# Survey drone for quarry sites: product brief

## Who needs it and why
- A systems integrator equips one quarry operator with an aircraft that maps pits and stockpiles every week.
- The pits have no runway. The product is an electric, fixed-wing mapping drone that takes off and lands vertically.
- The integrator fits the quarry's own camera and keeps spares on site.

## Goals
- Carry a 0.5 kg camera and survey for 60 minutes at 20 m/s.
- Take off from and land on bare ground sloping up to 5°.
- Survive a touchdown at 1.5 m/s.
- Swap the battery without tools.
- Replace a damaged wing on site from stock, with no hand fitting.

## Constraints
- Volume: 50 aircraft a year.
- Take-off mass: 8.6 kg with battery and camera.
- Width in flight: 2.7 m at most, to suit the fenced landing bay.
- Transport: every packed piece fits a shelf of 1.3 x 0.8 m.
- Supply: 44.4 V nominal, to suit the site's chargers.
- Weather: IP43; -5 to 40 °C, in full sun.

## Must fit
- Camera body 120 x 66.9 x 45.1 mm. The lens is up to 62 mm across, stands 42 mm out of the 120 x 66.9 mm face and looks straight down.
- The camera has a 1/4-20 tripod thread (ISO 1222), 5.5 mm deep, in the middle of a 120 x 45.1 mm face.
- The integrator must be able to remove the camera with hand tools.

## Design

## What the quarry asks of the airframe

The brief allows 8.6 kg. My parts add up to about 9.8 kg, so I size everything for 96 N.

- Hover: 96 / 4 = 24 N a rotor, plus reserve for gusts.
- Cruise at 20 m/s: dynamic pressure is 245 Pa. I take a 3 g pull-up as the wing's load case.
- Touchdown at 1.5 m/s: ½ x 9.8 x 1.5² = 11.0 J, with the rotors still carrying the weight.

## Lifting and cruising are two jobs

| Choice | At the brief's limits | Result |
|---|---|---|
| Multicopter | Hover draws about 32 A; 14 Ah / 32 A = 26 min | Fails 60 min |
| Lift rotors that tilt forward | 190 rpm/V x 44.4 V = 141 rev/s unloaded; x 155 mm pitch = 22 m/s | Hardly any pull at 20 m/s |
| Four fixed lift rotors, one nose propeller | A fifth drive, about 0.4 kg | Chosen |
| Landing on the belly | On 5°, ground rises 52 mm from the pod's side to the rotor's rim; blade tips are 61 mm above the belly | 9 mm left: too little on bare ground |
| Legs under the booms | Feet 109 mm below the blades | Chosen |
| Rigid rotor arms | Wing with boom is 903 mm deep | Misses the 0.8 m shelf unless the boom comes off |
| Folding arms | Wing with boom packs about 370 mm deep | Chosen |

The wing spans 2,450 mm over its tips and has 0.59 m² of area. In cruise its lift coefficient is 96 / (245 x 0.59) = 0.66, against about 1.2 at the stall (handbook).

## Where the rotors go

The booms sit 447 mm from the centre line. The lift and nose propellers have radii of 228.6 and 190.5 mm, so their discs pass at least 447 - 228.6 - 190.5 = 28 mm apart; a 16.5 in nose propeller would leave only 9. The 15 in one pulls enough: on a full battery it takes 1.03 N m x 821 rad/s = 846 W, and at an estimated 55% efficiency that gives 846 x 0.55 / 20 = 23 N in cruise, against 96 / 10 = 9.6 N of drag. The lift discs end 81 mm ahead of the wing and start 26 mm behind it, so their wash misses it. Midway between the rotors is 107 mm behind the root leading edge; the battery in the nose brings the balance point to about 106 mm.

| Axis | Needs | Has |
|---|---|---|
| Lift rotor, direct drive, two bearings | 0.55 N m in hover (estimate) | 0.9 N m rated, 1.5 peak |
| Nose propeller, direct drive, two bearings | 1.03 N m at full throttle (estimate) | 0.9 N m rated, 1.4 peak; the autopilot must limit full throttle to 60 s |
| Elevator, the hardest surface to move | 245 Pa x 0.031 m² x 0.06 m x 0.5 = 0.23 N m | 0.3 N m rated, 0.8 peak |
| Arm's fold joint | 1.5 N m of rotor reaction | 2.6 N m from the latch |

Full lift thrust is an estimated 39 N a rotor, together 1.6 times the weight. It bends the 25 x 23 mm carbon arm to 39 N x 304 mm / 435 mm³ = 27 MPa, against 600.

The arm's latch hooks over a tooth with a 5° wedge, which takes up play. Its 13 N spring gives 13 x 8.5 / 1.1 = 100 N at the hook, 26 mm from the fold pin. That is the 2.6 N m. Lift also bends the joint, by 11.9 N m; whether the hook holds then must be worked out before release.

## Legs that are their own springs

Each leg is an 8 mm glass fibre rod. It lies under the wing for transport and swings out by hand; a sprung plunger locks it at both ends. Its pivot leans 26°, so the leg drops as it swings.

A leg's rate is about 1.65 N/mm. Over 51 mm of travel, four legs absorb ½ x 4 x 1.65 x 51² = 8.6 J. Four rubber belly pads take the other 2.4 J. A fully flexed rod sees 84 N x 240 mm / 50 mm³ = 400 MPa, against a catalogue 900.

## A wing that any pod accepts

Two carbon joiners cross the pod and slide into tubes in the wings. At 3 g each half wing lifts 144 N, 0.48 m from the root: 70 N m. The 19.95 x 17 mm main joiner is weakest at its centre pin's hole, with about 240 MPa against 600. But a hole's notch can treble the plain tube's 190 MPa to 570, which is too close, and the two lock screws' holes lie in its most stressed fibres too: the notched strength at all three must be worked out and proved before release, or the tube's wall be made thicker.

One jig reams the seats in centre section, root ribs and boom ribs. Their pitches can differ by 0.15 mm, and the joiners' play takes 0.35, because the rear joiner's ends are ground 0.3 mm thinner than its middle. A floating connector mates as the wing slides on, and one screw locks each wing.

The plastic shell grows with heat and the carbon hardly does. I take the shell from -10 to 60 °C: 360 mm x 40 K x 0.00009 = 1.3 mm at the root and 2.8 mm at the tip. The spars are therefore bonded at and just beside the boom rib and slide elsewhere, with 2 and 6 mm free.

## Fifty a year: materials and processes

| Pieces | Material | Process | What it asks of the shape |
|---|---|---|---|
| Pod tub, wing skins | ABS, 1.2 and 0.75 mm | Thermoformed, trimmed | Open shells; 3° draft on the tub |
| Deck, centre section, tail cone, hatches, motor mount, battery stops, ribs, lattices, tips, tail, control surfaces | PA12 | Powder printed | Ways out for powder; long parts split; joiner seats reamed |
| Bulkheads, landing frames, tray, floors | Plywood, 3 and 9 mm | Laser cut | Flat profiles |
| Boom beams | Aluminium 6061-T6 | Sawn square tube, drilled | Constant section |
| Clamps, latches, leg brackets | 6061-T6 | Milled | Tool access |
| Knuckles, leg lugs | 7075-T6 | Milled; arm knuckles turned first | Tool access |
| Motor and boom plates, firewall, cooling panel | 6061-T6 | Laser cut | Flat |
| Tail joint, bushes, nuts | 6061-T6 | Turned | Round, then cross-drilled |
| Dihedral joiner | 6061-T6 tube, 20 x 2 mm | Bent 5° | 100 mm bend radius |
| Gaskets; small covers and lids | Foam; ABS | Laser cut | Flat |
| Springs; power board; tube caps | Stainless steel 304; FR4; ABS | Coiled; etched and populated; turned | Round wire; flat; round |
| Spars, joiners, arms, tail tubes | Carbon tube | Bought to length | Stock or ground diameters |

Printing needs no tool for some thirty different shapes. Forming suits the large skins, where one tool repeats the surface. A hand-laid laminate would be lighter but takes more labour; the skins alone weigh about 1.05 m² x 0.75 mm x 1.04 g/cm³ = 0.82 kg.

Motors, propellers, controllers, servos, autopilot, radio, satellite receiver, hinges and connectors are bought.

## Camera, battery and wires

The camera stands on its own belly hatch, held by its tripod thread over a 64 mm window. Six screws release both.

The 14 Ah pack drops between two stops under the front hatch. Its 150 A fuse and plug cover the 115 A peak. Each wing is limited to 47 A on 60 A contacts. Wires run between the spars, down through the boom and along each arm, with slack for the fold. Tail leads run inside the tail tube. Two hoses join the airspeed probe to its sensor in the left wing.

## Assembly and service

Frames, tray and avionics go into the tub first; then come the nose drive, tail cone, centre section and deck. Each wing is built on its spars and closed with its skins. Booms are screwed under the wings and stay there for transport. The tail plugs in and is drawn tight by a threaded collar. Propellers go on last. Servos come out through screwed covers, and clipped pins free their linkages.

## Check against the brief

| Target | Verdict |
|---|---|
| 0.5 kg camera, its thread and removal | Met: the screw enters 4.5 of 5.5 mm; six screws free the hatch |
| 60 min at 20 m/s | To be tested. 622 Wh x 0.8, less 71 for 3 min of hover, leaves 427 Wh; at about 340 W that is 75 min, if lift-to-drag is 10 |
| 5° slope | To be tested. The blade tips stand 124 mm above the feet. If the uphill legs touch first and flex 51 mm, 124 - 51 - 33 = 40 mm is left under the front rotors; a hard landing there can take more. On a sideways slope the pads touch only after 86 mm, which leaves 124 - 86 - 20 = 18 mm. The flex at 1.5 m/s must be worked out, and the legs made longer or stiffer if blades can touch |
| 1.5 m/s touchdown | To be tested |
| Battery swap without tools | Met: hatch bolt with a knob, two straps, one plug |
| Spare wing fits | To be tested with a wing up to 20 K cooler than the pod; missed with a colder one until it has warmed up. Scatter takes 0.15 mm, and a wing 20 K cooler adds 90 mm x 20 K x 0.00009 = 0.16 mm, 0.31 in all. A rear joiner of one thickness would leave only 0.2 mm of play; its thinner ends make that 0.2 + 0.3 / 2 = 0.35 mm, but the wing can twist slightly more. From a 20 °C store to a pod at 60 °C in the sun, 40 K makes it 0.47 mm, so such a wing must first warm up beside the pod. This stays open: the buyer must agree to the wait, or the joiner's ends be ground 0.25 mm thinner still |
| 8.6 kg | Missed: about 9.8 kg, 14% over. Whether a smaller pack and laminated skins can save 1.2 kg must be worked out; they cost flight time and labour. Would the buyer rather take 9.8 kg? Release waits for the answer |
| 2.7 m width | Met: 2.45 m |
| 1.3 x 0.8 m shelf | Met: wing 1,145 x 370, pod 874 x 700, tail 776 x 558 mm |
| 44.4 V | Met: 12 cells x 3.7 V |
| IP43 | To be tested. A 1 mm wire can enter the servos' 4 mm slots and the booms' 14 mm grommets, so the servos and connectors there must be bought sealed |
| -5 to 40 °C | To be tested; the wing's slides have room |

Weak spots:

- The nose propeller's disc reaches 47 mm below the unloaded feet. Its controller parks the blades level for take-off and landing.
- The discs pass only 28 mm apart, and blades that touch would shatter. Before release, that gap must be proved with the arms loaded.
- Legs can be forgotten; the pads and plywood frames then take the whole landing, and blades can hit the ground and shatter. A guard against that is missed. Before release, a switch at each leg must block take-off until all four are out and locked, but never a rotor's start in flight; it needs more contacts in the wings' connectors. Where it can feel both the leg and its plunger, and which way its wires run, must be worked out.
- The legs stay out in flight and cost about a tenth of the endurance.
- Nothing on the airframe holds a folded arm. For transport, a hook-and-loop strap round each wing ties both its arms against their stops.

The model doesn't have the leg switches and their contacts yet, nor any saving in mass. It leaves out the transport straps, and it draws the nose blades upright instead of level, so its floor lies 47 mm below the swung-out feet.

design.py (build123d, millimetres) builds the pieces and their assembly, and ends with product, the parts list, where each made piece names the folder of its shop programs. Its other words: bodies: what moves as one, the first standing still; joins: how the copies of a body hold; joints: a tree, each at 0 in the pose drawn; stops: copies that meet at the end of a range; loops: pins that close a linkage; springs: their two ends; cables: drawn only; order: each copy with the way it comes from, and how far; show: about six seconds of the product at work; yearly: how many are made in a year; spec: the ratings, loads, sizes and flows of such a product; drives: what moves each axis; tools: tool points with their payload; balances: it walks, flies, swims or balances. Part 1 of 5:

FILE: design.py
"""Electric lift-plus-cruise VTOL mapping drone: high wing, four hanging rotors on folding arms, nose propeller, T-tail.

x runs along the left wing, y aft, z up. The airframe's datum is the wing's root leading edge, on the centre line.
"""
import math
from collections import namedtuple
from functools import cache

from build123d import *


DATUM_HEIGHT = 243.05  # the nose propeller's whole disc stays above the floor
BOND, PIN_BOND = 0.05, 0.03  # a glue line; the play of a pin that is set in retaining compound
PRINT_WALL = 1.2
CUT = Mode.SUBTRACT
KEEP = Mode.INTERSECT

# Flying surfaces. A station is (span, leading edge aft, leading edge up, chord) of the core inside the skin.
Panel = namedtuple("Panel", "stations thick camber incidence upright")
ROOT_X, KINK_X, TIP_X, TIP_BULGE = 86, 460, 1216, 9
ROOT_CHORD, SEAM, ROOT_GAP = 269, 0.3, 0.6
SKIN = 0.75
WING = Panel(((0, SKIN, 0, ROOT_CHORD - SKIN), (KINK_X, SKIN, 0, ROOT_CHORD - SKIN), (TIP_X, 42, 66, 186)), 0.115, 0.04, 2.5, False)  # NACA 4412, thinned to 11.5 %
STAB_TIP_X, STAB_BULGE = 271, 8
STAB = Panel(((0, 1055, 212.5, 221), (STAB_TIP_X, 1087, 212.5, 155)), 0.095, 0, 0.5, False)
FIN_FOOT, FIN_TOP = -20, 201
FIN = Panel(((FIN_FOOT, 936, 0, 230), (FIN_TOP, 1065, 0, 123)), 0.105, 0, 0, True)
TAIL_OUT, TAIL_IN = 0.5, -0.4  # the printed tail's wall, either side of its core

# Wing structure
SPAR_Y, SPAR_Z, SPAR_D, SPAR_BORE = 85, 6.5, 21.9, 20.1
REAR_Y, REAR_Z, REAR_D, REAR_BORE = 175, 1.2, 13.9, 12.2
JOINER_D, JOINER_BORE, JOINER_LENGTH = 19.95, 17, 700
REAR_JOINER_D, REAR_JOINER_BORE, REAR_JOINER_LENGTH = 11.95, 10, 500
REAR_JOINER_END = REAR_JOINER_D - 0.3  # where it slides into the wings, so that a wing 20 K cooler than the pod still fits
# One jig reams the ribs and the centre section, so any wing fits any pod: the seats let the two pitches differ by 0.15, and the joiners' play takes 0.35.
SPAR_REAMED, JOINER_REAMED = (22, 14), (20, 12)  # main, rear
# From 20 C to -10 or 60 C the shell moves by 1.3 at most at the root, and 2.8 at the tip.
SPAR_PLAY, ROOT_SLIDE, TIP_SLIDE = 0.4, 2, 6
REAR_STUB, KINK_PIN = 3, (3, 28)  # the rear spar's end sets the outer panel's twist; a pin sets each joiner's depth and roll
DIHEDRAL = 5
KINK_D, KINK_WALL, KINK_RADIUS, KINK_LEG = 20, 2, 100, 60
KINK_BEND_X = 466
OUTER_SPAR_D, OUTER_SPAR_BORE, OUTER_SPAR_FROM, OUTER_SPAR_TO = 15.8, 14, 8, 743
WEB, WEB_CHORD, WEB_PITCH, RIB_THICK, NOSE_STRIP = 0.8, 3, 36, 1.2, 10
WEBS = ((35, 60), (72, 74), (110, 105), (148, 140), (186, 162), (222, 196))  # y out to the boom, y at the tip; no two are over 38 apart
LATTICE_JOINT_X, LATTICE_END_X = 823, 1200  # the outer panel's lattice is split to fit the printer
MIDDLE_RIB_X, OUTER_RIB_X, LATTICE_PEG_Y, LATTICE_PEG = (515, 655), (930, 1045), (59, 162), 4
LATTICE_PEG_HOLE, LATTICE_PEG_SLOT = LATTICE_PEG + 0.2, 6  # the front peg locates in a hole; the rear one sets the twist in a slot along the chord
ROOT_RIB_WIDTH, KINK_RIB_WIDTH, SPAR_SEAT = 17, 26, 5
LOOM_Y, LOOM_Z = 132, 4.5  # the wiring's lane between the spars
ROOT_CONNECTOR, ROOT_SEAL, ROOT_NOSE, ROOT_FLOAT, ROOT_LEAD_IN = (26, 10), 4.5, 6, 0.8, 0.7  # the socket floats in its frame, and the plug's lead-in centres it
LOCK_X, LOCK_SEAT_Z, LOCK_HOLE, LOCK_INSERT_HOLE, LOCK_SLOT = 97, -9.5, 3.4, 4, 4  # the screw ties the root rib to the joiner, through a slot in the spar
TIP_PLUG, SKIN_BAYS = 12, 9
PITOT_X, PITOT_D, PITOT_REACH, PITOT_NOTCH = 1138, 4, 65, (6.4, 2.2)  # it unscrews for transport
# The probe screws into a metal socket with a water trap. Two hoses lead to the sensor, which plugs in behind a screwed cover under the wing. From the probe's root
PITOT_SOCKET, PITOT_SOCKET_Y, PITOT_THREAD, TRAP_Y = (8, 16, 10), 15, 6, 27
PITOT_BORE, TRAP_DRAIN = 1.6, 0.3  # the drain bleeds air from the bore, so it is much the finer of the two
STATIC_GALLERY, STATIC_HOLE, STATIC_GROOVE = (2.3, 1.9), 0.6, (4.6, 1.2)  # round the probe's bore; the socket's groove meets it however the probe is turned
AIR_SENSOR, AIR_SENSOR_X, SENSOR_PLUG = (18, 14, 7), -24, (7, 8, 6)
BARB_Y, BARB_Z, BARB, HOSE = (19, TRAP_Y), 3, (2.1, 5), (3.5, 2, 19)  # static, total
SENSOR_BAY, SENSOR_SEAT, SENSOR_SCREWS = (-60, 12, 13, 35), -5.4, ((-56.5, 24), (8.5, 24))

# Control surfaces
NOSE_R, HINGE_WALL = 1.9, -2.3
# Hinges and linkages. The hinge pin and each eye of the linkage have 0.03 of play: 0.3 degrees at a surface.
HINGE_PIN, HINGE_LEG, HINGE_REACH, HINGE_WIDTH, PIVOT_PLAY = 1.5, 3, 12, 6, 0.03
CLEVIS_PIN, HORN_BUSH, HORN_THICK = 2, 3, 2
# Each pushrod is an M2 stud between two clevises with lock nuts: half a turn trims a surface by 0.6 degrees, and a clip frees each pin.
ROD_D, ROD_LENGTH, CLEVIS_WIDTH, CLEVIS_HIGH, CLEVIS_GAP, CLEVIS_FORK = 2, 30, 5, 4.8, 2.2, 6.5
Clip = namedtuple("Clip", "groove outside thick")  # DIN 6799
CLEVIS_CLIP, LATCH_CLIP, FOLD_CLIP = Clip(1.5, 4, 0.4), Clip(1.9, 4.5, 0.5), Clip(2.3, 6, 0.6)
AILERON_HINGES, AILERON_LEG_DROP, ELEVATOR_HINGES, RUDDER_HINGES = (30, 190, 333), 15, (48, 215), (22, 170)
AILERON_X, AILERON_CUT, AILERON_DEPTH, AILERON_UP, AILERON_DOWN = (670, 1030), 0.76, 2.9, 22, 28
CHEEK, END_GAP = 6, 0.5
ELEVATOR_Y, ELEVATOR_Z, ELEVATOR_HALF, ELEVATOR_THROW = 1200, 212, 260, 25
RUDDER_FOOT, RUDDER_TOP, RUDDER_THROW = (1100, 7), (1148, 194), 25
SERVO_AHEAD, SERVO_ARM, LINK, CLEVIS = 46, 15, 47, 14  # servos
SERVO_BAY = (-40, 14, -34, 14)
SERVO_SEAT, SERVO_COVER, SERVO_ARM_X, SERVO_LEAD_X = -5.8, 0.8, 3.5, -20
SERVO_LUGS = ((-8.5, -28), (-8.5, 8))
COVER_SCREWS = tuple((x, y) for x in (-36.5, 10.5) for y in (-30.5, 10.5))
PILOT_22, PILOT_29 = 1.7, 2.3  # for the thread-forming screws

# Pod. Its lines are Bezier curves, and a control row is (y, half width, top, crown, deck edge radius, belly, belly radius).
NOSE_Y, NOSE_Z, POD_END_Y, TAIL_Z = -305, -52.5, 468, -25
POD_ROWS = ((-310, 28, -29.5, 2, 6, -75, 8), (-248, 56.5, -13.5, 4.5, 6, -100, 11), (-186, 78.5, 0, 5, 6, -133, 13),
            (-124, 85.5, 1.5, 4.5, 7, -134.5, 12), (-62, 82, 1.5, 4, 6, -133, 12), (0, ROOT_X, 1.5, 2.5, 5, -133, 12))
BELLY_Z, POD_DRAFT, TUB_WALL = -133, 3, 1.2
RIM = ((NOSE_Y, -38), (-234, -24), (-136, -13), (-60, -10), (0, -11), (40, -14.5))  # where tub and top meet
RIM_Z, LAP = RIM[-1][1], 7
DECK_Z = -11.2
# The tail cone's control rows are (y, half width, deck edge radius, waist, half width at the belly, belly radius).
CONE_ROWS = ((ROOT_CHORD, 85.6, 3, 84, 80, 12), (299, 81.5, 4.5, 79.5, 75, 12), (329, 82.5, 5.5, 79, 75.5, 12), (359, 90.5, 7.5, 87, 80.5, 13.5),
             (389, 34, 11.5, 24.5, 18, 10.5), (419, 21, 12.5, 11, 9, 7.5), (449, 15, 13.5, 3, 3, 2))
KEEL_RAKE = 4
FRONT_HATCH = ((37, -230), (59, -130), (63.5, -27.5))  # one side: corner, middle, corner
REAR_HATCH = ((69, 196), (67, 271), (62.5, 346))
HATCH_CORNER, HATCH_GAP, HATCH_LIP, COAMING, GASKET, GASKET_FITTED = 18, 0.4, 5, 5.2, 2, 1.4
HATCH_RIB, HATCH_RIB_DEPTH, HATCH_RIB_PITCH = 1.6, 11.5, 22
FRONT_SEAT_Z, FRONT_SEAT_SLOPE, REAR_SEAT_Z = -3.5, 4.2, -18.5  # hatch seats
# The hatches are bolted from the pod's sides, with no magnet near the compass
FRONT_BOLTS, REAR_BOLTS = ((-81.1, -113, -19),), ((85.4, 262, -30), (-85.4, 262, -30))  # where each leaves the pod
BOLT_D, BOLT_SLEEVE, BOLT_STROKE, BOLT_LUG, BOLT_LUG_GAP = 4, (8, 26), 6.5, 3.5, 1.6
TONGUE_AT, TONGUE_SKEW, TONGUE_HALF, TONGUE_REACH = (56, -113), 6, 10, 3  # it hooks under the front hatch's left lip
FRONT_LIFTERS, REAR_LIFTERS = ((-49, -130),), ((58, 241), (-58, 241))
LIFTER_D, LIFTER_WIRE, LIFTER_FOOT, LIFTER_FITTED, LIFTER_FREE = 5, 0.4, -8, 10, 20

# Inside the pod
PLY, BULKHEAD_TOP = 3, -24
FRONT_BULKHEAD_Y, BULKHEAD_Y = -100, 157
LANDING_PLY, LANDING_Y = 9, (-3, 247)
FLOOR_Z = -115  # underside of the battery tray and of the avionics floor
BATTERY, BATTERY_Y, BATTERY_PLAY = (78, 152, 96), -113, 2  # it drops straight in, between two stops
BATTERY_FRONT, BATTERY_REAR, BATTERY_TOP = BATTERY_Y - BATTERY[1] / 2, BATTERY_Y + BATTERY[1] / 2, FLOOR_Z + PLY + BATTERY[2]
BATTERY_LEAD_Y, BATTERY_LEAD_UP, STOP_WALL = -137, 4.5, 2
FRONT_STOP_Y, REAR_STOP_Y, STOP_PEG_X, STOP_PEG_D, STOP_FOOT = BATTERY_FRONT - BATTERY_PLAY, BATTERY_REAR + BATTERY_PLAY, 20, 6, 20
TRAY_HALF, TRAY_Y, STRAP_Y, STRAP_WIDTH, WEBBING = 52, (FRONT_STOP_Y + 0.1, LANDING_Y[0] + LANDING_PLY), (-160, -66), 20, 1.2
PLUG, PLUG_DEPTH, PLUG_Y, PLUG_Z = (30, 14), (16, 18), -210, -54  # it faces up under the open hatch, with room for a finger at each end
LANE_X, LANE_Z, STOP_LANE_X, LANE = 63, -90, 53, (28, 15)  # the power leads' ways through the front bulkhead and the front stop, which pass their plugs
CAMERA, CAMERA_Y, CAMERA_Z = (66.9, 120, 45.1), 82, -85
Bay = namedtuple("Bay", "front back screws")  # an opening in the belly
BAY_HALF, BAY_SCREW_X, BAY_HOLE, BAY_GAP = 43, 49, 6, 1.6
BAY_SPACER = (5, BAY_GAP + TUB_WALL + PLY)  # across flats, length
CAMERA_BAY = Bay(19, 145, tuple((way * BAY_SCREW_X, y) for y in (24, CAMERA_Y, 140) for way in (-1, 1)))
COOLER_BAY = Bay(-60, -20, tuple((way * BAY_SCREW_X, y) for y in (-55, -25) for way in (-1, 1)))
BAYS = (CAMERA_BAY, COOLER_BAY)
WINDOW_D, CAMERA_PAD, TRIPOD_SEAT, TRIPOD_SOCKET = 64, 1, 4, 5.5  # ISO 1222: the screw stands 4.5 out, into a socket 5.5 deep
CAMERA_PORT, CAMERA_PORT_AT = (13, 7), (15, 43)
STACK_Y, STACK_HOLES = 205, tuple((x, y) for x in (-46, 46) for y in (-34, 34))
BOARD, BOARD_THICK, BOARD_CORNER, STACK_WIDTH, LOW_POST, HIGH_POST = (134, 78), 1.6, 3, 110, 10, 30
# The board stands out beside the deck, where its keyed sockets face up under the rear hatch: the battery's inlet, and XT60 outlets to left wing, right wing and nose.
OUTLETS, OUTLET, OUTLET_DEPTH, INLET = ((61, 21), (-61, 21), (-61, -7)), (15.6, 8.2), (8, 16), (59, -13)
OUTLET_PITCH, OUTLET_PIN_HOLE, INLET_PITCH, INLET_PIN_HOLE = 7.2, 4.5, 16, 5.5
SIGNAL_PORTS = ((21, 33), (28, 16))  # to the servos' regulator, to the autopilot
FIREWALL, FIREWALL_Y, FIREWALL_THICK, NOSE_LEAD_X = (70, 48), -262, 2.5, -18
NOSE_WIRE, INDEX_WIRE, NOSE_WIRE_R, RIDER_R = 4.2, 1.6, 2.7, 1.4  # the leads are potted in the firewall, apart on this radius; the thin one lies so many times further out
# The pod breathes through a static port in each side, behind the wing, so sideslip cancels; limber holes lead water to three drains.
STATIC_AT, STATIC_D, STATIC_SEAT = (79, 290, -100), 8, 3
TUB_DRAINS, CONE_DRAIN, DRAIN_D, DRAIN_SEALANT, LIMBER_D = ((61, -12), (0, 205)), (0, 285), 6, 0.3, 8
# Cooling air enters through and round the cruise motor, and leaves by the chin, ahead of the firewall
NOSE_INLET, CHIN_Y, CHIN_Z, CHIN_SLOPE, VENT_X, VENT_D = (50, 43, 13), -274, -90, 22, (-17, 0, 17), 14
FIREWALL_SCREWS = tuple((x, y) for x in (-30, 30) for y in (-19, 19))
GNSS_Y, GNSS_Z = 302, -46
ANTENNA_X, ANTENNA_Y, ANTENNA_Z, ANTENNA_SEAT = 115, 280, -35, 85
SWITCH_AT, SWITCH_PANEL, SWITCH_D, RADIO_X, REGULATOR_X = (-81, 295, -70), 3, 7, -37, 37
PAD, PADS = (20, 12), tuple((x, y + LANDING_PLY / 2) for x in (-48, 48) for y in LANDING_Y)  # they stop the pod when the legs flex in a hard landing

# Booms
BOOM_X, BOOM_Z, TUBE_D, TUBE_BORE = 447, -28.5, 25, 23
BEAM, BEAM_WALL, BEAM_R, BEAM_Y = 25, 1.5, 2.5, (4, 276)
BOLT_Y, BOLT_SEAT_Z, BOLT_WELL, BOLT_WASHER = (63, 199.5), (14.5, 4.5), 20, (15, 5.3, 1.2)
BUSH_D, BUSH_BORE, BUSH_FOOT, BUSH_RECESS = 9, 5.8, (23, 3), (10.8, 1)  # the screws clamp metal only, and the feet hold the boom in roll
BUSH_SEAT = BUSH_D + 0.2  # drilled in the rib's jig; bore and recess have play for the nylon rib, which shrinks more than the beam in the cold
PLATE_THICK, PLATE_HALF, PLATE_Y = 1.5, 56, (28, 116, 212)
RIVET_NUT_D, RIVET_NUT_FLANGE = 7, 0.8
BOOM_PLUG_D, BOOM_SOCKET, BOOM_PLUG_HOLE, GROMMET_HOLE = 15.8, 15, 16, 16
KEY_WIDTH, KEY_HIGH = 2, 0.9  # the keyway that clocks each round connector in its seat
ESC, ESC_EARS, ESC_X, ESC_Y = (30, 60, 12), 70, 38, 71  # motor controllers
KNUCKLE, KNUCKLE_SPIGOT, KNUCKLE_SCREW, KNUCKLE_BORE = 10, 24, 17.5, 12
FOLD_R, FOLD_LUG, FOLD_PIN, FOLD_PLAY = 3, 6, 3, 0.05  # fold and latch pins hang by their heads, with a clip below
ARM_BLOCK, ARM_COLLAR, ARM_SPIGOT, ARM_BORE, ARM_SCREWS = 9, 18, 52, 16, (32.5, 45)
LATCH_U, LATCH_V, LATCH_LUG, TOOTH_HALF, LATCH_HALF, LATCH_PIN = 5.5, -17.8, 5.2, 4, 12, 2.5
LATCH_IN, LATCH_OUT, LATCH_HOOK, LATCH_END, LATCH_THUMB, LATCH_CATCH = -16, -21, -7, -11, 26.5, 2.6
LATCH_STEP_U, LATCH_STEP = 19, 1.4  # the step gives the thumb end its travel
# The tooth's face is an arc, off centre to the latch's pin: a self-locking wedge of 5 degrees. The spring drives the hook down it until the joint is tight,
# with 35 to 100 N. The hook snaps over with 0.2 to spare, and has 0.1 of draw in hand before its heel stops it.
CAM_OFFSET, TOOTH_LAND, TOOTH_ROOT = 1.1, 1.5, 2
LATCH_HEEL, LATCH_CHEEK = (0.3, 3, -13), (8.5, -14.2)  # from, to, inner face: the heel stops the free latch at 6 degrees, the cheeks take its pin
ADJUSTERS = ((-10, -10), (-10, 10))  # set screws beside the latch, which set it level on the wedge and take up wear
SPRING_U, SPRING_D, SPRING_WIRE, SPRING_FITTED, SPRING_FREE, SPRING_SEAT = 14, 5, 0.7, 10, 13, -9  # 13 N shut: 6 to 10 N at the thumb
KNUCKLE_SLEEVE, MOTOR_SLEEVE, NOSE_SLEEVE = (KNUCKLE_BORE, 10, KNUCKLE + KNUCKLE_SPIGOT), (8, 7, 10), (12, 10.6, 10)  # hole, bore and length, round the motors' leads
MOTOR_Y = (-310, 524)
BOX, BOX_R, BOX_SHEET = (44, 61), 4, 2
CLAMP_Y, CLAMP_THICK, CLAMP_WIDTH, CLAMP_UP, CLAMP_DOWN, CLAMP_SLIT, CLAMP_SCREW_X = 27, 7, 42, 15.5, 18.5, 2, 17.5
CLAMP_BORE, CLAMP_THREAD, CLAMP_RING, CLAMP_RAIL, CLAMP_WINDOW_R, CLAMP_EDGE = 25.05, 11, 28.6, 2, 1.1, 2
TUBE_OVER, CAP_D, CAP_THICK, CAP_ROUND = 31, 27, 3.5, 3
LIFT_BOLT_CIRCLE, LIFT_D, LIFT_SEAT, LIFT_HUB, LIFT_RADIUS = 25, 54, 23, 7, 9 * 25.4
LIFT_ANGLES = (45, 135, 135, 45)  # front left, front right, rear left, rear right
CRUISE_BOLT_CIRCLE, CRUISE_D, CRUISE_SEAT, CRUISE_HUB, CRUISE_RADIUS, CRUISE_ANGLE = 30, 40, 57, 12, 7.5 * 25.4, 90
Nut = namedtuple("Nut", "thread core d length tapped bar")  # bar: the cross hole for the tommy bar
LIFT_NUT, CRUISE_NUT = Nut(6, 5, 11, 16, 8.5, 2), Nut(8, 6.8, 19, 24, 14, 3)
# Blade rows: (radius, chord, leading edge ahead of the blade's axis, thickness, rise)
LIFT_BLADE = ((6, 15, 7.5, 5, 0), (22, 16, 8, 4.6, 0), (42, 32, 13, 4.2, -0.5), (70, 46, 16.5, 3.8, -0.5), (110, 43, 16, 3.2, 1), (155, 35, 13.5, 2.6, 2.5), (200, 24, 10, 1.9, 4), (LIFT_RADIUS, 14, 6, 1.2, 5))
CRUISE_BLADE = ((6, 15, 7.5, 10, 0), (22, 17, 8.5, 7.5, 0), (45, 28, 16.5, 5.5, 0), (75, 35, 20, 4.4, 0), (110, 33, 19, 3.4, 0), (140, 25, 14.5, 2.5, 0), (170, 17, 10, 1.7, 0), (CRUISE_RADIUS, 10, 6, 1.1, 0))
LIFT_PITCH, CRUISE_PITCH = 155, 254
PEGS, PEG_D, PEG_LENGTH = ((0, -6.5), (0, 6.5)), 2.5, 3  # they drive each propeller, so that its nut carries no torque

# Four landing legs lie folded under the wing, and are swung out by hand before a flight; an index plunger locks each, folded or out.
# Their pivots lean, so a leg drops as it swings fore or aft, and its foot stands under the rotor. The glass fibre rods are the springs.
LEG_Y, LEG_DROOP, LEG_PIVOT = LOOM_Y, 26, (16, -13)  # the pivot: along the beam from the bracket's middle, and up from the beam's underside
LEG_ROD, LEG_FOOT_D, LEG_FOOT_GRIP = (8, 300), 14, 15
LEG_ROD_PLAY, SADDLE_PLAY = 0.2, 0.3  # rod and beam are stock, and epoxy fills their seats
LEG_PIN, LEG_PIN_DEPTH, LEG_PIN_PRESS, LEG_PIN_PLAY = (5, 20), 27, 0.02, 0.05  # tight in the bracket, where its hole goes right through, and free in the lug
LUG_R, LUG_THICK, LUG_EDGE, LUG_FLANK, LUG_NECK, LUG_BLEND, LUG_SOCKET, LUG_PLAY = 12, 12, 4, 10, 20, 6, (7, 40), 0.1
BRACKET_WIDTH, BRACKET_EAR, BRACKET_WALL, BRACKET_NOTCH_R, BRACKET_KEEL_R, LEG_LEAD_IN = 30, 12, 5.5, 10, 8, 0.3
LEG_RIVET_HOLE, LEG_RIVET_Y, LEG_RIVET_Z = 3.3, (-21, 21), 6.5
PLUNGER_PIN, PLUNGER_HOLE, PLUNGER_STROKE, PLUNGER_BODY, PLUNGER_KNOB = 5, 5.1, 5, 10, (18, 8)
PLUNGER_THREAD, PLUNGER_PITCH, PLUNGER_NOSE = 8, 0.75, 5

# Tail
STUB_Y, TAIL_TUBE_Y = (356, 499), (526, 1178)
TUBE_NOTCH, CONE_WEB_Y = (3, 5), 387  # a notch in each tube's end sits on a key, which sets the tail upright
SLEEVE_D, TAIL_JOINT_Y, PLUG_END_Y = 28, 519, 565
# Stock tubes run 0.1 over or under. Epoxy fills the turned sleeves and the printed seats, which slide on at any of these sizes.
SLEEVE_BORE, TUBE_SEAT, TUBE_LEAD_IN, ROD_PLAY, KEY_PLAY = TUBE_D + 0.2, TUBE_D + 0.5, 0.4, 0.3, 0.2
COLLAR_D, COLLAR_Y, COLLAR_THREAD, COLLAR_PITCH = 38, (510, 523), 32, 1
PILOT_D, PILOT_LENGTH, TAIL_BORE, KEY_R = 20, 14, 15, 12.2
SOCKET_SCREWS_Y, PLUG_SCREWS_Y = (485, 494), (547.5, 538.5)  # upright, across
LINER_D, LINER_BORE, LINER_LENGTH = TUBE_BORE - 2 * BOND, 16, 18  # tapped for those screws
FIN_PLUG_D, FIN_PLUG_Z = 6.8, FIN_TOP - 2  # the elevator lead's connector
FIN_SLEEVE_Y, FIN_BLEND = (937, 1175), 4
STAB_SCREW_Y, STAB_SEAT_Z, STAB_SPAR_Y, STAB_SPAR_LENGTH, STAB_CABLE_Y = (1077, 1137), 222, 1095, 400, 1112
FIN_POST_AHEAD, FIN_POST_LENGTH, FIN_CABLE_Y = 22, 214, 1010
FIN_RIBS = ((1026, 100), (1058, 150))  # where the elevator's lead passes each


# ---------------------------------------------------------------- plain solids and outlines

def block(x0, x1, y0, y1, z0, z1):
    return Solid.make_box(x1 - x0, y1 - y0, z1 - z0, Plane((x0, y0, z0)))


def rod(a, b, d):
    a, b = Vector(a), Vector(b)
    return Solid.make_cylinder(d / 2, (b - a).length, Plane(a, z_dir=b - a))


def post(x, y, z0, z1, d):
    return rod((x, y, z0), (x, y, z1), d)


def bar_x(y, z, x0, x1, d):
    return rod((x0, y, z), (x1, y, z), d)


def bar_y(x, z, y0, y1, d):
    return rod((x, y0, z), (x, y1, z), d)


def swept(wire, way):
    return Solid.extrude(Face(wire), Vector(way))


def chain(points):
    return [Edge.make_line(a, b) for a, b in zip(points, points[1:])]


def between(rows, at):
    """The row at that value of the first column, on straight lines between the given ones."""
    a, b = next(((a, b) for a, b in zip(rows, rows[1:]) if at <= b[0]), rows[-2:])
    return [p + (q - p) * (at - a[0]) / (b[0] - a[0]) for p, q in zip(a, b)]


def faired(rows, at):
    """The row at that value of the first column, on smooth curves that never overshoot the given ones."""
    rates = [[(q - p) / (b[0] - a[0]) for p, q in zip(a, b)] for a, b in zip(rows, rows[1:])]
    slopes = [rates[0], *([2 * p * q / (p + q) if p * q > 0 else 0 for p, q in zip(a, b)] for a, b in zip(rates, rates[1:])), rates[-1]]
    k = next((k for k in range(len(rates)) if at <= rows[k + 1][0]), len(rates) - 1)
    h = rows[k + 1][0] - rows[k][0]
    t = (at - rows[k][0]) / h
    return [(1 + 2 * t) * (1 - t) ** 2 * a + t * (1 - t) ** 2 * h * p + t * t * (3 - 2 * t) * b + t * t * (t - 1) * h * q
            for a, b, p, q in zip(rows[k], rows[k + 1], slopes[k], slopes[k + 1])]


def steps(a, b, count):
    return [a + (b - a) * k / count for k in range(count + 1)]


def tan(degrees):
    return math.tan(math.radians(degrees))


def polar(radius, degrees):
    return radius * math.cos(math.radians(degrees)), radius * math.sin(math.radians(degrees))


def turned(profile):
    """A solid of revolution about z, from (radius, z) corners."""
    with BuildPart() as body:
        with BuildSketch(Plane.XZ):
            with BuildLine():
                Polyline(*profile, close=True)
            make_face()
        revolve(axis=Axis.Z)
    return body.part


def tube(outside, bore, length):
    with BuildPart() as body:
        with BuildSketch():
            Circle(outside / 2)
            Circle(bore / 2, mode=CUT)
        extrude(amount=length)
    return body.part


def keyed_seat(d, z0, z1):
    """The hole for a round connector, with its keyway toward +x."""
    return post(0, 0, z0, z1, d).fuse(block(0, d / 2 + KEY_HIGH, -KEY_WIDTH / 2, KEY_WIDTH / 2, z0, z1))


def mirrored(part):
    with BuildPart() as other:
        add(part)
        mirror(about=Plane.YZ, mode=Mode.REPLACE)
    return other.part


def facing(at, z, x=None):
    return Plane(at, x_dir=x, z_dir=z).location


def twin(place, even="x"):
    """The place on the right side, for a piece that is symmetric across that axis of its own."""
    plane, flip = Plane(place), lambda v: Vector(-v.X, v.Y, v.Z)
    return facing(flip(plane.origin), flip(plane.z_dir) * (-1 if even == "z" else 1), flip(plane.x_dir) * (-1 if even == "x" else 1))


def spot(place, x=0, y=0, z=0):
    return (place * Pos(x, y, z)).position


UP, DOWN, AFT, FORE = (0, 0, 1), (0, 0, -1), (0, 1, 0), (0, -1, 0)
FLIP = Rot(180, 0, 0)
ALONG_X = Rot(0, 90, 0)  # lays z along +x
ALONG_Y = Rot(-90, 0, 0)  # lays z along +y


# ---------------------------------------------------------------- aerofoils

def skin_point(panel, span, u, side, out=0.0, turn=0.0):
    """The point at the fraction u of the chord, on the upper (1) or lower (-1) side, that far outside the core. Round a tip, turn shrinks the section."""
    _, nose, height, chord = between(panel.stations, span)
    squash, rise = polar(1, turn)
    start, end = 0.22 * (1 - squash) ** 1.4, 1 - 0.58 * rise ** 1.6

    def core(u):
        half = 5 * panel.thick * (0.2969 * u ** 0.5 - 0.126 * u - 0.3516 * u ** 2 + 0.2843 * u ** 3 - 0.1036 * u ** 4)
        u = start + (end - start) * u
        mean = panel.camber * ((0.8 * u - u * u) / 0.16 if u < 0.4 else (0.2 + 0.8 * u - u * u) / 0.36)
        return Vector(nose + u * chord, height + chord * (mean + side * half * squash - u * tan(panel.incidence)))

    way = (core(u + 1e-4) - core(max(u - 1e-4, 0))).normalized()
    normal = Vector(-1, 0) if u < 1e-9 else Vector(0, side) if u > 1 - 1e-9 else Vector(-way.Y, way.X) * side
    p = core(u) + normal * out
    return Vector(p.Y, p.X, span) if panel.upright else Vector(span, p.X, p.Y)


def fractions(end=1.0, count=22):
    return [end * (1 - math.cos(t)) for t in steps(0, math.pi / 2, count)]


def flank(panel, span, side, out=0.0, end=1.0, turn=0.0):
    points = [skin_point(panel, span, u, side, out, turn) for u in fractions(end)]
    return Edge.make_spline(points, parameters=list(range(len(points))))


def foil(panel, span, out=0.0, end=1.0, turn=0.0):
    upper, lower = (flank(panel, span, side, out, end, turn) for side in (1, -1))
    return Wire([upper, Edge.make_line(upper @ 1, lower @ 1), lower])


def breaks(panel, a, b):
    return [a, *(row[0] for row in panel.stations[1:-1] if a < row[0] < b), b]


def wing_body(panel, a, b, out=0.0, end=1.0):
    return Solid.make_loft([foil(panel, span, out, end) for span in breaks(panel, a, b)], ruled=True)


def rounded_tip(panel, span, bulge, out):
    """The aerofoil, turned half round its chord."""
    return Solid.make_loft([foil(panel, span + polar(bulge, turn)[1], out, turn=turn) for turn in (0, 16, 32, 48, 64, 80)])


def nose_prism(a, b, up, down):
    """What a control surface may fill, about its hinge along x: a round nose, and a bevel for each throw."""
    top, bottom = Vector(a, *polar(NOSE_R, 179 - up)), Vector(a, *polar(NOSE_R, 181 + down))
    high, low = top + Vector(0, *polar(30, 89 - up)), bottom + Vector(0, *polar(30, down - 89))
    back = [top, high, Vector(a, 120, high.Z), Vector(a, 120, low.Z), low, bottom]
    return swept(Wire([Edge.make_three_point_arc(bottom, (a, -NOSE_R, 0), top), *chain(back)]), (b - a, 0, 0))


def hinge_boss(x):
    """What stays solid ahead of a hinge, round its fixed leg."""
    return block(x - 3, x + 3, -HINGE_REACH - 2, HINGE_WALL, -30, 30)


def hinge_seat(x):
    return bar_y(x, 0, -HINGE_REACH - 0.5, 0, HINGE_LEG + 0.2)


def hinge_notch(x, drop):
    """A surface's room for a hinge and its moving leg; beside it the pin can be drawn, which frees the surface."""
    a, b, leg = x - HINGE_WIDTH / 2 - 0.2, x + HINGE_WIDTH / 2 + 0.2, Rot(-drop, 0, 0)
    return [bar_x(0, 0, a, b + HINGE_WIDTH + 1, 2 * NOSE_R + 1.2), block(a, b, -5, 0, -3.6, 3.6), leg * block(a, b, 0, 4.05, -1.7, 1.7), leg * bar_y(x, 0, 0, HINGE_REACH + 0.5, HINGE_LEG + 0.2)]


# A control's frames: the hinge (x along it, y aft, z away from the servo), the servo, and the pushrod's two eyes.
Control = namedtuple("Control", "hinge servo arm_eye horn_eye")


def control(hinge, along, depth, tilt, horn):
    servo = Pos(along, -SERVO_AHEAD, -depth) * Rot(tilt, 0, 0)
    eye = spot(servo, SERVO_ARM_X, 0, -SERVO_ARM)
    return Control(hinge, hinge * servo, eye, Vector(eye.X, eye.Y + math.sqrt(LINK ** 2 - (horn + eye.Z) ** 2), -horn))


def hinge_frame(a, b, top):
    way = (b - a).normalized()
    return facing(a, Vector(top) - way * way.dot(Vector(top)), way)


AILERON_ENDS = [skin_point(WING, x, AILERON_CUT, 1, SKIN) - Vector(0, 0, AILERON_DEPTH) for x in AILERON_X]
AILERON_LENGTH = round((AILERON_ENDS[1] - AILERON_ENDS[0]).length, 1)
RUDDER_ENDS = [Vector(0, *end) for end in (RUDDER_TOP, RUDDER_FOOT)]
RUDDER_LENGTH = round((RUDDER_ENDS[1] - RUDDER_ENDS[0]).length, 1)
AILERON = control(hinge_frame(*AILERON_ENDS, (0, 0, 1)), 205, 5.2, 0, 20)
ELEVATOR = control(Pos(0, ELEVATOR_Y, ELEVATOR_Z), -38, 2.6, 2.5, 18)
RUDDER = control(hinge_frame(*RUDDER_ENDS, (1, 0, 0)), 152, 2.7, 3, 18)


def horn(link):
    """The lever on a control surface, in its hinge's frame."""
    eye = link.horn_eye
    side = eye.X - HORN_THICK / 2
    corners = [Vector(side, y, z) for y, z in ((eye.Y - 2.5, eye.Z + 1.7), (eye.Y + 4.5, eye.Z + 9), (7, -4.5), (22, -4.5), (eye.Y + 11, eye.Z + 7), (eye.Y + 2.1, eye.Z - 2.1))]
    blade = swept(Wire([*chain(corners), Edge.make_three_point_arc(corners[-1], (side, eye.Y, eye.Z - 3), corners[0])]), (HORN_THICK, 0, 0))
    return blade.cut(bar_x(eye.Y, eye.Z, eye.X - 2, eye.X + 2, HORN_BUSH + 2 * BOND))


@cache
def servo_bay():
    """The frame that takes a servo and its cover, and the room that it needs, in the servo's frame."""
    x0, x1, y0, y1 = SERVO_BAY
    with BuildPart() as room:
        add(block(x0 + PRINT_WALL, x1 - PRINT_WALL, y0 + PRINT_WALL, y1 - PRINT_WALL, SERVO_SEAT - 1, 6.7))
        for x, y in COVER_SCREWS:
            add(block(x - 3, x + 3, y - 3, y + 3, SERVO_SEAT - 2, 0), mode=CUT)
        add([block(x - 4, x + 4, *sorted((y + 2.7 * way, y - 6 * way)), 1, 8) for (x, y), way in zip(SERVO_LUGS, (1, -1))], mode=CUT)
        add(block(x0 + 0.1, x1 - 0.1, y0 + 0.1, y1 - 0.1, SERVO_SEAT - 5, SERVO_SEAT))
    pilots = [post(x, y, SERVO_SEAT - 1, 0.5, PILOT_22) for x, y in COVER_SCREWS] + [post(x, y, 0, 7, PILOT_22) for x, y in SERVO_LUGS]
    return block(x0, x1, y0, y1, SERVO_SEAT, 6.5), [room.part, *pilots, bar_y(SERVO_LEAD_X, 0, y0 - 2, y0 + 2, 6)]


def servo_collar(link, body):
    """The wall that ties a servo's bay to both skins of a printed surface."""
    x0, x1, y0, y1 = SERVO_BAY
    return link.servo * block(x0 - 1, x1 + 1, y0 - 1, y1 + 1, -20, 20).cut(block(x0 + 0.5, x1 - 0.5, y0 + 0.5, y1 - 0.5, -21, 21)) & body


# ---------------------------------------------------------------- wing

WING_FROM = ROOT_X + ROOT_GAP
SPAR_FROM = WING_FROM + ROOT_SLIDE
OUTER_SPAR = Pos(KINK_BEND_X, SPAR_Y, SPAR_Z) * Rot(0, -DIHEDRAL, 0)  # x runs out along the spar
PITOT = Pos(skin_point(WING, PITOT_X, 0, 1)) * Rot(0, -DIHEDRAL, 0)  # the core's nose


def aileron_cutout(side):
    """The notch for the aileron in one skin, seen from above: the two corners at the hinge, then the two behind the wing."""
    drop = 2.5 if side > 0 else -11
    ends = (-END_GAP - 0.3, AILERON_LENGTH + END_GAP + 0.3)
    front = [spot(AILERON.hinge, x, HINGE_WALL, drop) for x in ends]
    back = [spot(AILERON.hinge, x, 70, -12) for x in ends[::-1]]
    return [(p.X, p.Y) for p in front + back]


def skin_windows(pitot):
    """The corners of each bay's opening in a lower skin, seen from above."""
    bays = [("servo", AILERON.servo, SERVO_BAY, SERVO_SEAT), *([("sensor", PITOT, SENSOR_BAY, SENSOR_SEAT)] if pitot else [])]
    return {name: [tuple(spot(place, x, y, seat))[:2] for x, y in ((x0 - 1, y0 - 1), (x1 + 1, y0 - 1), (x1 + 1, y1 + 1), (x0 - 1, y1 + 1))] for name, place, (x0, x1, y0, y1), seat in bays}


def skin_holes(side):
    """(x, y, diameter) of the round holes in one skin."""
    if side > 0:
        return [(BOOM_X, y, BOLT_WELL) for y in BOLT_Y]
    return [*((BOOM_X, y, 15) for y in BOLT_Y), (BOOM_X, LOOM_Y, BOOM_PLUG_D + 3), (LOCK_X, SPAR_Y, 8)]


def pitot_notch():
    """The probe's notch in the left skins' leading edge, seen from above."""
    half, nose = PITOT_NOTCH[0] / 2, lambda x: skin_point(WING, x, 0, 1, SKIN).Y
    return [(PITOT_X + way * half, nose(PITOT_X + way * half) + aft) for way, aft in ((-1, -1), (-1, PITOT_NOTCH[1]), (1, PITOT_NOTCH[1]), (1, -1))]


@cache
def wing_skin(side, pitot=False):
    def band(x):
        outer, inner = flank(WING, x, side, SKIN), flank(WING, x, side)
        return Wire([outer, Edge.make_line(outer @ 1, inner @ 1), inner, Edge.make_line(inner @ 0, outer @ 0)])

    with BuildPart() as skin:
        add(Solid.make_loft([band(x) for x in (WING_FROM, *steps(KINK_X, TIP_X, SKIN_BAYS))], ruled=True))
        with BuildSketch(Plane.XY.offset(-30)):
            Polygon(*aileron_cutout(side), align=None)
            if side < 0:
                for corners in skin_windows(pitot).values():
                    window = Polygon(*corners, align=None)
                    fillet(window.vertices(), 1.5)
            if pitot:
                notch = Polygon(*pitot_notch()[::-1], align=None)
                fillet(notch.vertices().sort_by(Axis.Y)[-2:], 1.5)
            for x, y, d in skin_holes(side):
                with Locations((x, y)):
                    Circle(d / 2)
        extrude(amount=140, mode=CUT)
    return skin.part


def make_left_upper_skin():
    return wing_skin(1, True)


def make_right_upper_skin():
    return mirrored(wing_skin(1))


def make_left_lower_skin():
    return wing_skin(-1, True)


def make_right_lower_skin():
    return mirrored(wing_skin(-1))


SPAR_AXES = ((SPAR_Y, SPAR_Z), (REAR_Y, REAR_Z))


def spar_bores(a, b, sizes):
    return [bar_x(y, z, a, b, d) for (y, z), d in zip(SPAR_AXES, sizes)]


def reamed_seats(a, b, sizes):
    """The bores through a piece from a to b, with a lead-in at each end."""
    bore = lambda r: turned([(0, a - 1), (r + 0.4, a - 1), (r + 0.4, a), (r, a + 0.4), (r, b - 0.4), (r + 0.4, b), (r + 0.4, b + 1), (0, b + 1)])
    return [Pos(0, y, z) * ALONG_X * bore(d / 2) for (y, z), d in zip(SPAR_AXES, sizes)]


def spar_bosses(a, b):
    return spar_bores(a, b, [d + 3 for d in SPAR_REAMED])


def connector_outline(grow):
    with BuildSketch() as outline:
        RectangleRounded(*(size + 2 * grow for size in ROOT_CONNECTOR), 2 + grow)
    return outline.sketch


def plug_window(a, b, grow=BOND):
    with BuildPart() as window:
        extrude(Plane.YZ.offset(a) * Pos(LOOM_Y, LOOM_Z) * connector_outline(grow), b - a)
    return window.part


@cache
def make_root_gasket():
    with BuildPart() as ring:
        with BuildSketch():
            add(connector_outline(ROOT_SEAL))
            add(connector_outline(0.3), mode=CUT)
        extrude(amount=GASKET)
    return ring.part

@cache
def make_left_root_rib():
    a, b = WING_FROM, WING_FROM + ROOT_RIB_WIDTH
    with BuildPart() as pocket:
        add(wing_body(WING, a + 2, b + 1, -PRINT_WALL, 0.88))
        add([*spar_bosses(a, b + 2), post(LOCK_X, SPAR_Y, -15, 0, 9), plug_window(a, a + 3.5, ROOT_SEAL + 1.5)], mode=CUT)
    with BuildPart() as rib:
        add(wing_body(WING, a, b, -BOND, 0.97))
        add(pocket.part, mode=CUT)
        add([*reamed_seats(a, b, SPAR_REAMED), plug_window(a - 1, a + 4), plug_window(a - 1, ROOT_X + GASKET_FITTED, ROOT_SEAL + 0.3)], mode=CUT)
        add([post(LOCK_X, SPAR_Y, -15, LOCK_SEAT_Z, 7), post(LOCK_X, SPAR_Y, -15, 0, LOCK_INSERT_HOLE)], mode=CUT)
    return rib.part


def make_right_root_rib():
    return mirrored(make_left_root_rib())


PLATE_Z = BOOM_Z + BEAM / 2
BUSH_Z = PLATE_Z + PLATE_THICK
PAD_Z = BUSH_Z + RIVET_NUT_FLANGE
KEY_AFT = Rot(0, 0, 90)


@cache
def make_boom_rib():
    """Ties both spars to the boom's screws; open to both sides about a middle web."""
    half = KINK_RIB_WIDTH / 2
    solid = [*spar_bosses(-half - 2, half + 2), *(post(0, y, -20, 30, 13) for y in BOLT_Y), post(0, LOOM_Y, -20, 1, BOOM_PLUG_D + 4.5), post(0, SPAR_Y, -20, 30, KINK_PIN[0] + 3),
             *(post(0, y, z - 2, 30, BOLT_WELL + 2.5) for y, z in zip(BOLT_Y, BOLT_SEAT_Z))]
    with BuildPart() as pockets:
        add([wing_body(WING, a, b, -PRINT_WALL, 0.88) for a, b in ((-half - 1, -1), (1, half + 1))])
        add(solid, mode=CUT)
    with BuildPart() as rib:
        add(wing_body(WING, -half, half, -BOND, 0.97))
        add(pockets.part, mode=CUT)
        add([post(0, y, BUSH_Z + BUSH_FOOT[1], -6, 13) for y in BOLT_Y])
        add(reamed_seats(-half, half, SPAR_REAMED), mode=CUT)
        for y, z in zip(BOLT_Y, BOLT_SEAT_Z):
            add([post(0, y, z, 30, BOLT_WELL), post(0, y, -20, 30, BUSH_SEAT)], mode=CUT)
        add([Pos(0, LOOM_Y, 0) * KEY_AFT * keyed_seat(BOOM_PLUG_D + 0.15, -20, 2), block(-3, 3, LOOM_Y - 24, LOOM_Y + 24, 1.5, 15)], mode=CUT)
        add(post(0, SPAR_Y, SPAR_Z - KINK_PIN[1] / 2, 30, KINK_PIN[0] + 2 * BOND), mode=CUT)
    return rib.part


def boom_bush(seat):
    """Its foot stands on the boom's plate, over the rivet nut's flange, and its top carries the screw's washer."""
    (foot, thick), (recess, depth), length, r = BUSH_FOOT, BUSH_RECESS, seat - BUSH_Z, BUSH_D / 2
    return turned([(recess / 2, 0), (foot / 2, 0), (foot / 2, thick), (r, thick), (r, length - 0.4), (r - 0.4, length), (BUSH_BORE / 2, length), (BUSH_BORE / 2, depth), (recess / 2, depth)])


@cache
def make_front_boom_bush():
    return boom_bush(BOLT_SEAT_Z[0])


@cache
def make_rear_boom_bush():
    return boom_bush(BOLT_SEAT_Z[1])


def core_at(x, y, side):
    _, nose, _, chord = between(WING.stations, x)
    return skin_point(WING, x, (y - nose) / chord, side)


def lane(x, y):
    """Halfway between the wing's skins."""
    return (core_at(x, y, 1) + core_at(x, y, -1)) / 2


def depth_at(x, y):
    return core_at(x, y, 1).Z - core_at(x, y, -1).Z


def web_y(web, x):
    return web[0] + (web[1] - web[0]) * max(x - KINK_X, 0) / (TIP_X - KINK_X)


def shear_web(web, ribs):
    """An upright wall along the span, slotted between the ribs."""
    a, b = (Vector(x, web_y(web, x), 0) for x in (ribs[0] - 3, ribs[-1] + 3))
    plane = Plane(a, x_dir=b - a, z_dir=(b - a).cross(Vector(0, 0, 1)))
    on_web = lambda x: tuple(plane.to_local_coords(lane(x, web_y(web, x))))[:2]
    with BuildPart() as wall:
        with BuildSketch(plane):
            with Locations((0, -30)):
                Rectangle((b - a).length, 130, align=(Align.MIN, Align.MIN))
            for start, end in zip(ribs, ribs[1:]):
                posts = steps(start + 1, end - 1, round((end - start) / WEB_PITCH))
                for p, q in zip(posts, posts[1:]):
                    height = min(round(depth_at(q, web_y(web, q)) - 2 * WEB_CHORD), round(q - p) - 7)
                    if height >= 5:
                        SlotCenterPoint(on_web((p + q) / 2), on_web(q - 2.5 - height / 2), height, mode=CUT)
        extrude(amount=WEB / 2, both=True)
    return wall.part


def cross_rib(x, fields):
    """A rib about x, with a window in each of those fields between two webs."""
    with BuildPart() as rib:
        with BuildSketch(Plane.YZ.offset(x)):
            with Locations((-5, -30)):
                Rectangle(ROOT_CHORD + 10, 130, align=(Align.MIN, Align.MIN))
            for k in fields:
                front, back = web_y(WEBS[k], x) + 2.5, web_y(WEBS[k + 1], x) - 2.5
                top, bottom = (pick(core_at(x, y, side).Z for y in (front, back)) - side * WEB_CHORD for pick, side in ((min, 1), (max, -1)))
                with Locations(((front + back) / 2, (top + bottom) / 2)):
                    RectangleRounded(back - front, top - bottom, 2.5, mode=CUT)
        extrude(amount=RIB_THICK / 2, both=True)
    return rib.part


def lattice(a, b, between_ribs, fields, solid):
    """Ribs, webs and a nose strip in one piece, from a to b. The webs hold the skins flat, and the strip laps their seam. fields: each rib's windows."""
    ribs = [a + RIB_THICK / 2 - 0.1, *between_ribs, b - RIB_THICK / 2 + 0.1]
    strip = [Vector(x, between(WING.stations, x)[1] + NOSE_STRIP, -30) for x in (a - 1, b + 1)]
    with BuildPart() as walls:
        add(swept(Wire.make_polygon([*strip, *(Vector(p.X, -10, p.Z) for p in strip[::-1])]), (0, 0, 130)))
        add(Solid.make_loft([foil(WING, x, -BOND - WEB, 0.12) for x in (a - 2, b + 2)], ruled=True), mode=CUT)
        add([*(cross_rib(x, windows) for x, windows in zip(ribs, fields)), *(shear_web(web, ribs) for web in WEBS), *solid])
    with BuildPart() as frame:
        add(wing_body(WING, a, b, -BOND, 0.93))
        add(walls.part, mode=KEEP)
    return frame.part


INNER_LATTICE_X = (WING_FROM + ROOT_RIB_WIDTH + 0.1, BOOM_X - KINK_RIB_WIDTH / 2 - 0.1)


@cache
def make_inner_lattice():
    a, b = INNER_LATTICE_X
    middle = (a + b) / 2
    with BuildPart() as frame:
        add(lattice(a, b, [middle], [(0, 2, 4)] * 3, spar_bosses(middle - SPAR_SEAT / 2, middle + SPAR_SEAT / 2)))
        add(spar_bores(a - 1, b + 1, (SPAR_D + SPAR_PLAY, REAR_D + SPAR_PLAY)), mode=CUT)
    return frame.part


def outer_spar_at(x, length, d):
    along = (x - KINK_BEND_X) / polar(1, DIHEDRAL)[0]
    return OUTER_SPAR * bar_x(0, 0, along - length / 2, along + length / 2, d)


def spanwise(at, a, b, d):
    """A rod through that point, parallel to the outer spar."""
    return Pos(at) * Rot(0, -DIHEDRAL, 0) * bar_x(0, 0, a, b, d)


def aileron_room():
    """What the aileron and its frame take out of the lattice; the webs bridge the servo's bay."""
    x0, x1, y0, _ = SERVO_BAY
    end = END_GAP + CHEEK + 0.1
    return [AILERON.hinge * block(-end, AILERON_LENGTH + end, -10.1, 90, -40, 30), AILERON.servo * block(x0 - 6.3, x1 + 6.3, y0 - 14, SERVO_AHEAD, -30, 7.2)]


@cache
def make_left_middle_lattice():
    a, b = KINK_X + 0.1, LATTICE_JOINT_X
    seats = [(MIDDLE_RIB_X[0], KINK_D), (MIDDLE_RIB_X[1], OUTER_SPAR_D), (b, OUTER_SPAR_D)]
    rear = (KINK_X + REAR_STUB / 2, REAR_Y, REAR_Z)
    with BuildPart() as frame:
        add(lattice(a, b, MIDDLE_RIB_X, [(0, 2, 4), (0, 2, 3, 4), (0, 2, 3), (2,)], [*(outer_spar_at(x, SPAR_SEAT, d + 2.8) for x, d in seats), spanwise(rear, -4, 2, REAR_D + 2.6)]))
        add([spanwise(lane(b, y), -0.7, LATTICE_PEG, LATTICE_PEG) for y in LATTICE_PEG_Y])
        add([*(outer_spar_at(x, 12, d + SPAR_PLAY) for x, d in seats), outer_spar_at(a, 8, KINK_D + 1.6), spanwise(rear, -5, 5, REAR_D + SPAR_PLAY)], mode=CUT)
        add(aileron_room(), mode=CUT)
    return frame.part


def make_right_middle_lattice():
    return mirrored(make_left_middle_lattice())


SENSOR_Y, SENSOR_ROOF = sum(BARB_Y) / 2, BARB_Z + AIR_SENSOR[2] / 2
AIR_SENSOR_AT = PITOT * Pos(AIR_SENSOR_X, SENSOR_Y, BARB_Z)  # between its barbs
SENSOR_PLUG_AT = AIR_SENSOR_AT * facing((-AIR_SENSOR[0], 0, 0), (-1, 0, 0), (0, 0, 1))
UNDER_SPAR = [core_at(x, y, -1) + Vector(0, 0, 3) for x, y in ((1058, 92), (1061, 78))]
PITOT_LEAD = [lane(1053, 98), *UNDER_SPAR, spot(SENSOR_PLUG_AT, z=30), spot(SENSOR_PLUG_AT, z=SENSOR_PLUG[2])]


def sensor_bay():
    """The cradle of the probe's socket, the sensor's roof and the cover's frame, and the room that they leave open."""
    (x0, x1, y0, y1), (wide, long, high) = SENSOR_BAY, PITOT_SOCKET
    side, back, roof_from = wide / 2 + 0.1, PITOT_SOCKET_Y + long + 0.1, AIR_SENSOR_X - AIR_SENSOR[0]
    solid = [block(-side - 1.5, side + 1.5, -2, back + 1.5, -20, 20), block(x0 - 4, x1 + 4, y0 - 4, y1 + 3.5, -20, SENSOR_SEAT + 1.6),
             block(roof_from, -side, y0 + 2, y1 + 1.5, SENSOR_ROOF, SENSOR_ROOF + PRINT_WALL), block(roof_from, -side, SENSOR_Y - 0.6, SENSOR_Y + 0.6, SENSOR_ROOF + 0.5, 20),
             *(post(x, y, -20, 1.5, 5.5) for x, y in SENSOR_SCREWS)]
    room = [block(x0, x1, y0, y1, -20, SENSOR_SEAT), block(x0 + 7, -side, y0 + 1.5, y1 - 1.5, -20, SENSOR_ROOF), block(-side - 1, side, PITOT_SOCKET_Y - 0.1, back, -20, high / 2),
            bar_y(0, 0, -3, PITOT_SOCKET_Y + 1, PITOT_D + 0.2), *(post(x, y, -20, 2, PILOT_22) for x, y in SENSOR_SCREWS)]
    return [PITOT * part for part in solid], [*(PITOT * part for part in room), rod(*PITOT_LEAD[2:4], 5)]


@cache
def outer_lattice(pitot):
    a, b = LATTICE_JOINT_X + BOND, LATTICE_END_X
    bay, bay_room = sensor_bay() if pitot else ([], [])
    seats = [outer_spar_at(x, SPAR_SEAT, OUTER_SPAR_D + 2.8) for x in (*OUTER_RIB_X, b - 1.5)]
    front_peg, rear_peg = (lane(LATTICE_JOINT_X, y) for y in LATTICE_PEG_Y)
    with BuildPart() as frame:
        add(lattice(a, b, OUTER_RIB_X, [(2,), (0, 2), (0, 2), (2,)], [*seats, *bay]))
        add([outer_spar_at((a + b) / 2, b - a + 10, OUTER_SPAR_D + SPAR_PLAY), spanwise(front_peg, -2, 6, LATTICE_PEG_HOLE)], mode=CUT)
        with BuildSketch(Plane(rear_peg, x_dir=AFT, z_dir=Plane(OUTER_SPAR).x_dir)):
            SlotOverall(LATTICE_PEG_SLOT, LATTICE_PEG_HOLE)
        extrude(amount=LATTICE_PEG, both=True, mode=CUT)
        add([*aileron_room(), *(spanwise(lane(x, 98), -4, 4, 5) for x in OUTER_RIB_X), *bay_room], mode=CUT)
    return frame.part


def make_sensor_cover():
    x0, x1, y0, y1 = SENSOR_BAY
    with BuildPart() as cover:
        with BuildSketch():
            with Locations(((x0 + x1) / 2, (y0 + y1) / 2)):
                RectangleRounded(x1 - x0 - 0.6, y1 - y0 - 0.6, 2)
            with Locations(*SENSOR_SCREWS, (0, TRAP_Y)):  # the third hole lets the trap drain
                Circle(2.5 / 2, mode=CUT)
        extrude(amount=SERVO_COVER)
    return cover.part


def make_left_outer_lattice():
    return outer_lattice(True)


def make_right_outer_lattice():
    return mirrored(outer_lattice(False))


@cache
def make_left_wing_tip():  # a cap of its own, bonded into the skins
    hollow = wing_body(WING, TIP_X - TIP_PLUG - 1, TIP_X + 1.5, -PRINT_WALL, 0.78)
    with BuildPart() as tip:
        add(rounded_tip(WING, TIP_X + BOND, TIP_BULGE, SKIN))
        add(wing_body(WING, TIP_X - TIP_PLUG, TIP_X + 0.5, -BOND, 0.94))
        add([hollow, OUTER_SPAR * bar_x(0, 0, OUTER_SPAR_TO - TIP_PLUG, OUTER_SPAR_TO + TIP_SLIDE, OUTER_SPAR_D + SPAR_PLAY)], mode=CUT)
    return tip.part


def make_right_wing_tip():
    return mirrored(make_left_wing_tip())


@cache
def make_left_aileron_frame():
    """The wing's rear spar ahead of the aileron, with the hinges' seats and the servo's bay."""
    hinge, length = AILERON.hinge, AILERON_LENGTH
    a, b = AILERON_X[0] - 20, AILERON_X[1] + 20
    x0, x1, y0, y1 = SERVO_BAY
    bay, bay_room = servo_bay()
    with BuildPart() as hollow:
        add(wing_body(WING, a - 1, b + 1, -1, 0.88))
        add(hinge * block(-END_GAP - CHEEK - 1, length + END_GAP + CHEEK + 1, HINGE_WALL - PRINT_WALL, 80, -30, 30), mode=CUT)
        add([hinge * hinge_boss(x) for x in AILERON_HINGES], mode=CUT)
    with BuildPart() as reach:
        add(hinge * block(-END_GAP - CHEEK, length + END_GAP + CHEEK, -10, 30, -30, 30))
        add(hinge * block(-END_GAP, length + END_GAP, HINGE_WALL, 40, -40, 40), mode=CUT)
        add(AILERON.servo * block(x0 - 6, x1 + 6, y0 - 6, SERVO_AHEAD - 8, -15, 0))
        add([hinge * hinge_boss(x) for x in AILERON_HINGES])
    with BuildPart() as frame:
        add(wing_body(WING, a, b, -BOND, 0.97))
        add(reach.part, mode=KEEP)
        add(hollow.part, mode=CUT)
        add(AILERON.servo * bay)
        add([AILERON.servo * room for room in bay_room], mode=CUT)
        add([hinge * hinge_seat(x) for x in AILERON_HINGES], mode=CUT)
    return frame.part


def make_right_aileron_frame():
    return mirrored(make_left_aileron_frame())


def surface_room(body, hinge, throws, cells, hinges):
    """The hollows of a control surface, between its ribs and behind its nose."""
    solid = [hinge * bar_x(0, 0, -100, 500, 2 * NOSE_R + 0.6), *(hinge * part for x in hinges for part in (block(x - 4.5, x + 11.5, -5, 4, -9, 9), block(x - 3, x + 3, 0, HINGE_REACH + 2, -20, 20)))]
    return [(body & hinge * Pos(0, 1.1, 0) * nose_prism(a, b, *throws)).cut(*solid) for a, b in cells]


@cache
def make_left_aileron():
    hinge, length = AILERON.hinge, AILERON_LENGTH
    a, b = AILERON_X[0] - 20, AILERON_X[1] + 20
    rib = AILERON.horn_eye.X
    with BuildPart() as aileron:
        add(wing_body(WING, a, b, SKIN))
        add(hinge * nose_prism(0, length, AILERON_UP, AILERON_DOWN), mode=KEEP)
        add(surface_room(wing_body(WING, a, b, -0.15, 0.955), hinge, (AILERON_UP, AILERON_DOWN), ((-1, rib - 2), (rib + 2, length + 1)), AILERON_HINGES), mode=CUT)
        add(hinge * horn(AILERON))
        add([hinge * part for x in AILERON_HINGES for part in hinge_notch(x, AILERON_LEG_DROP)], mode=CUT)
    return aileron.part


def make_right_aileron():
    return mirrored(make_left_aileron())


@cache
def make_dihedral_joiner():
    run = KINK_RADIUS * tan(DIHEDRAL / 2)
    with BuildPart() as joiner:
        with BuildLine(Plane.XZ) as path:
            straight = Line((-run - KINK_LEG, 0), (-run, 0))
            bend = JernArc(straight @ 1, straight % 1, KINK_RADIUS, DIHEDRAL)
            Line(polar(run, DIHEDRAL), polar(run + KINK_LEG, DIHEDRAL))
        with BuildSketch(Plane.YZ.offset(-run - KINK_LEG)):
            Circle(KINK_D / 2)
            Circle(KINK_D / 2 - KINK_WALL, mode=CUT)
        sweep(path=path.line)
        add(post(BOOM_X - KINK_BEND_X, 0, -KINK_D, KINK_D, KINK_PIN[0] + 2 * BOND), mode=CUT)
    return joiner.part


def drilled_tube(outside, bore, length, holes):
    """holes: (along, turned from +x, diameter), each through one wall."""
    with BuildPart() as body:
        add(tube(outside, bore, length))
        add([rod((0, 0, z), (*polar(outside, turn), z), d) for z, turn, d in holes], mode=CUT)
    return body.part
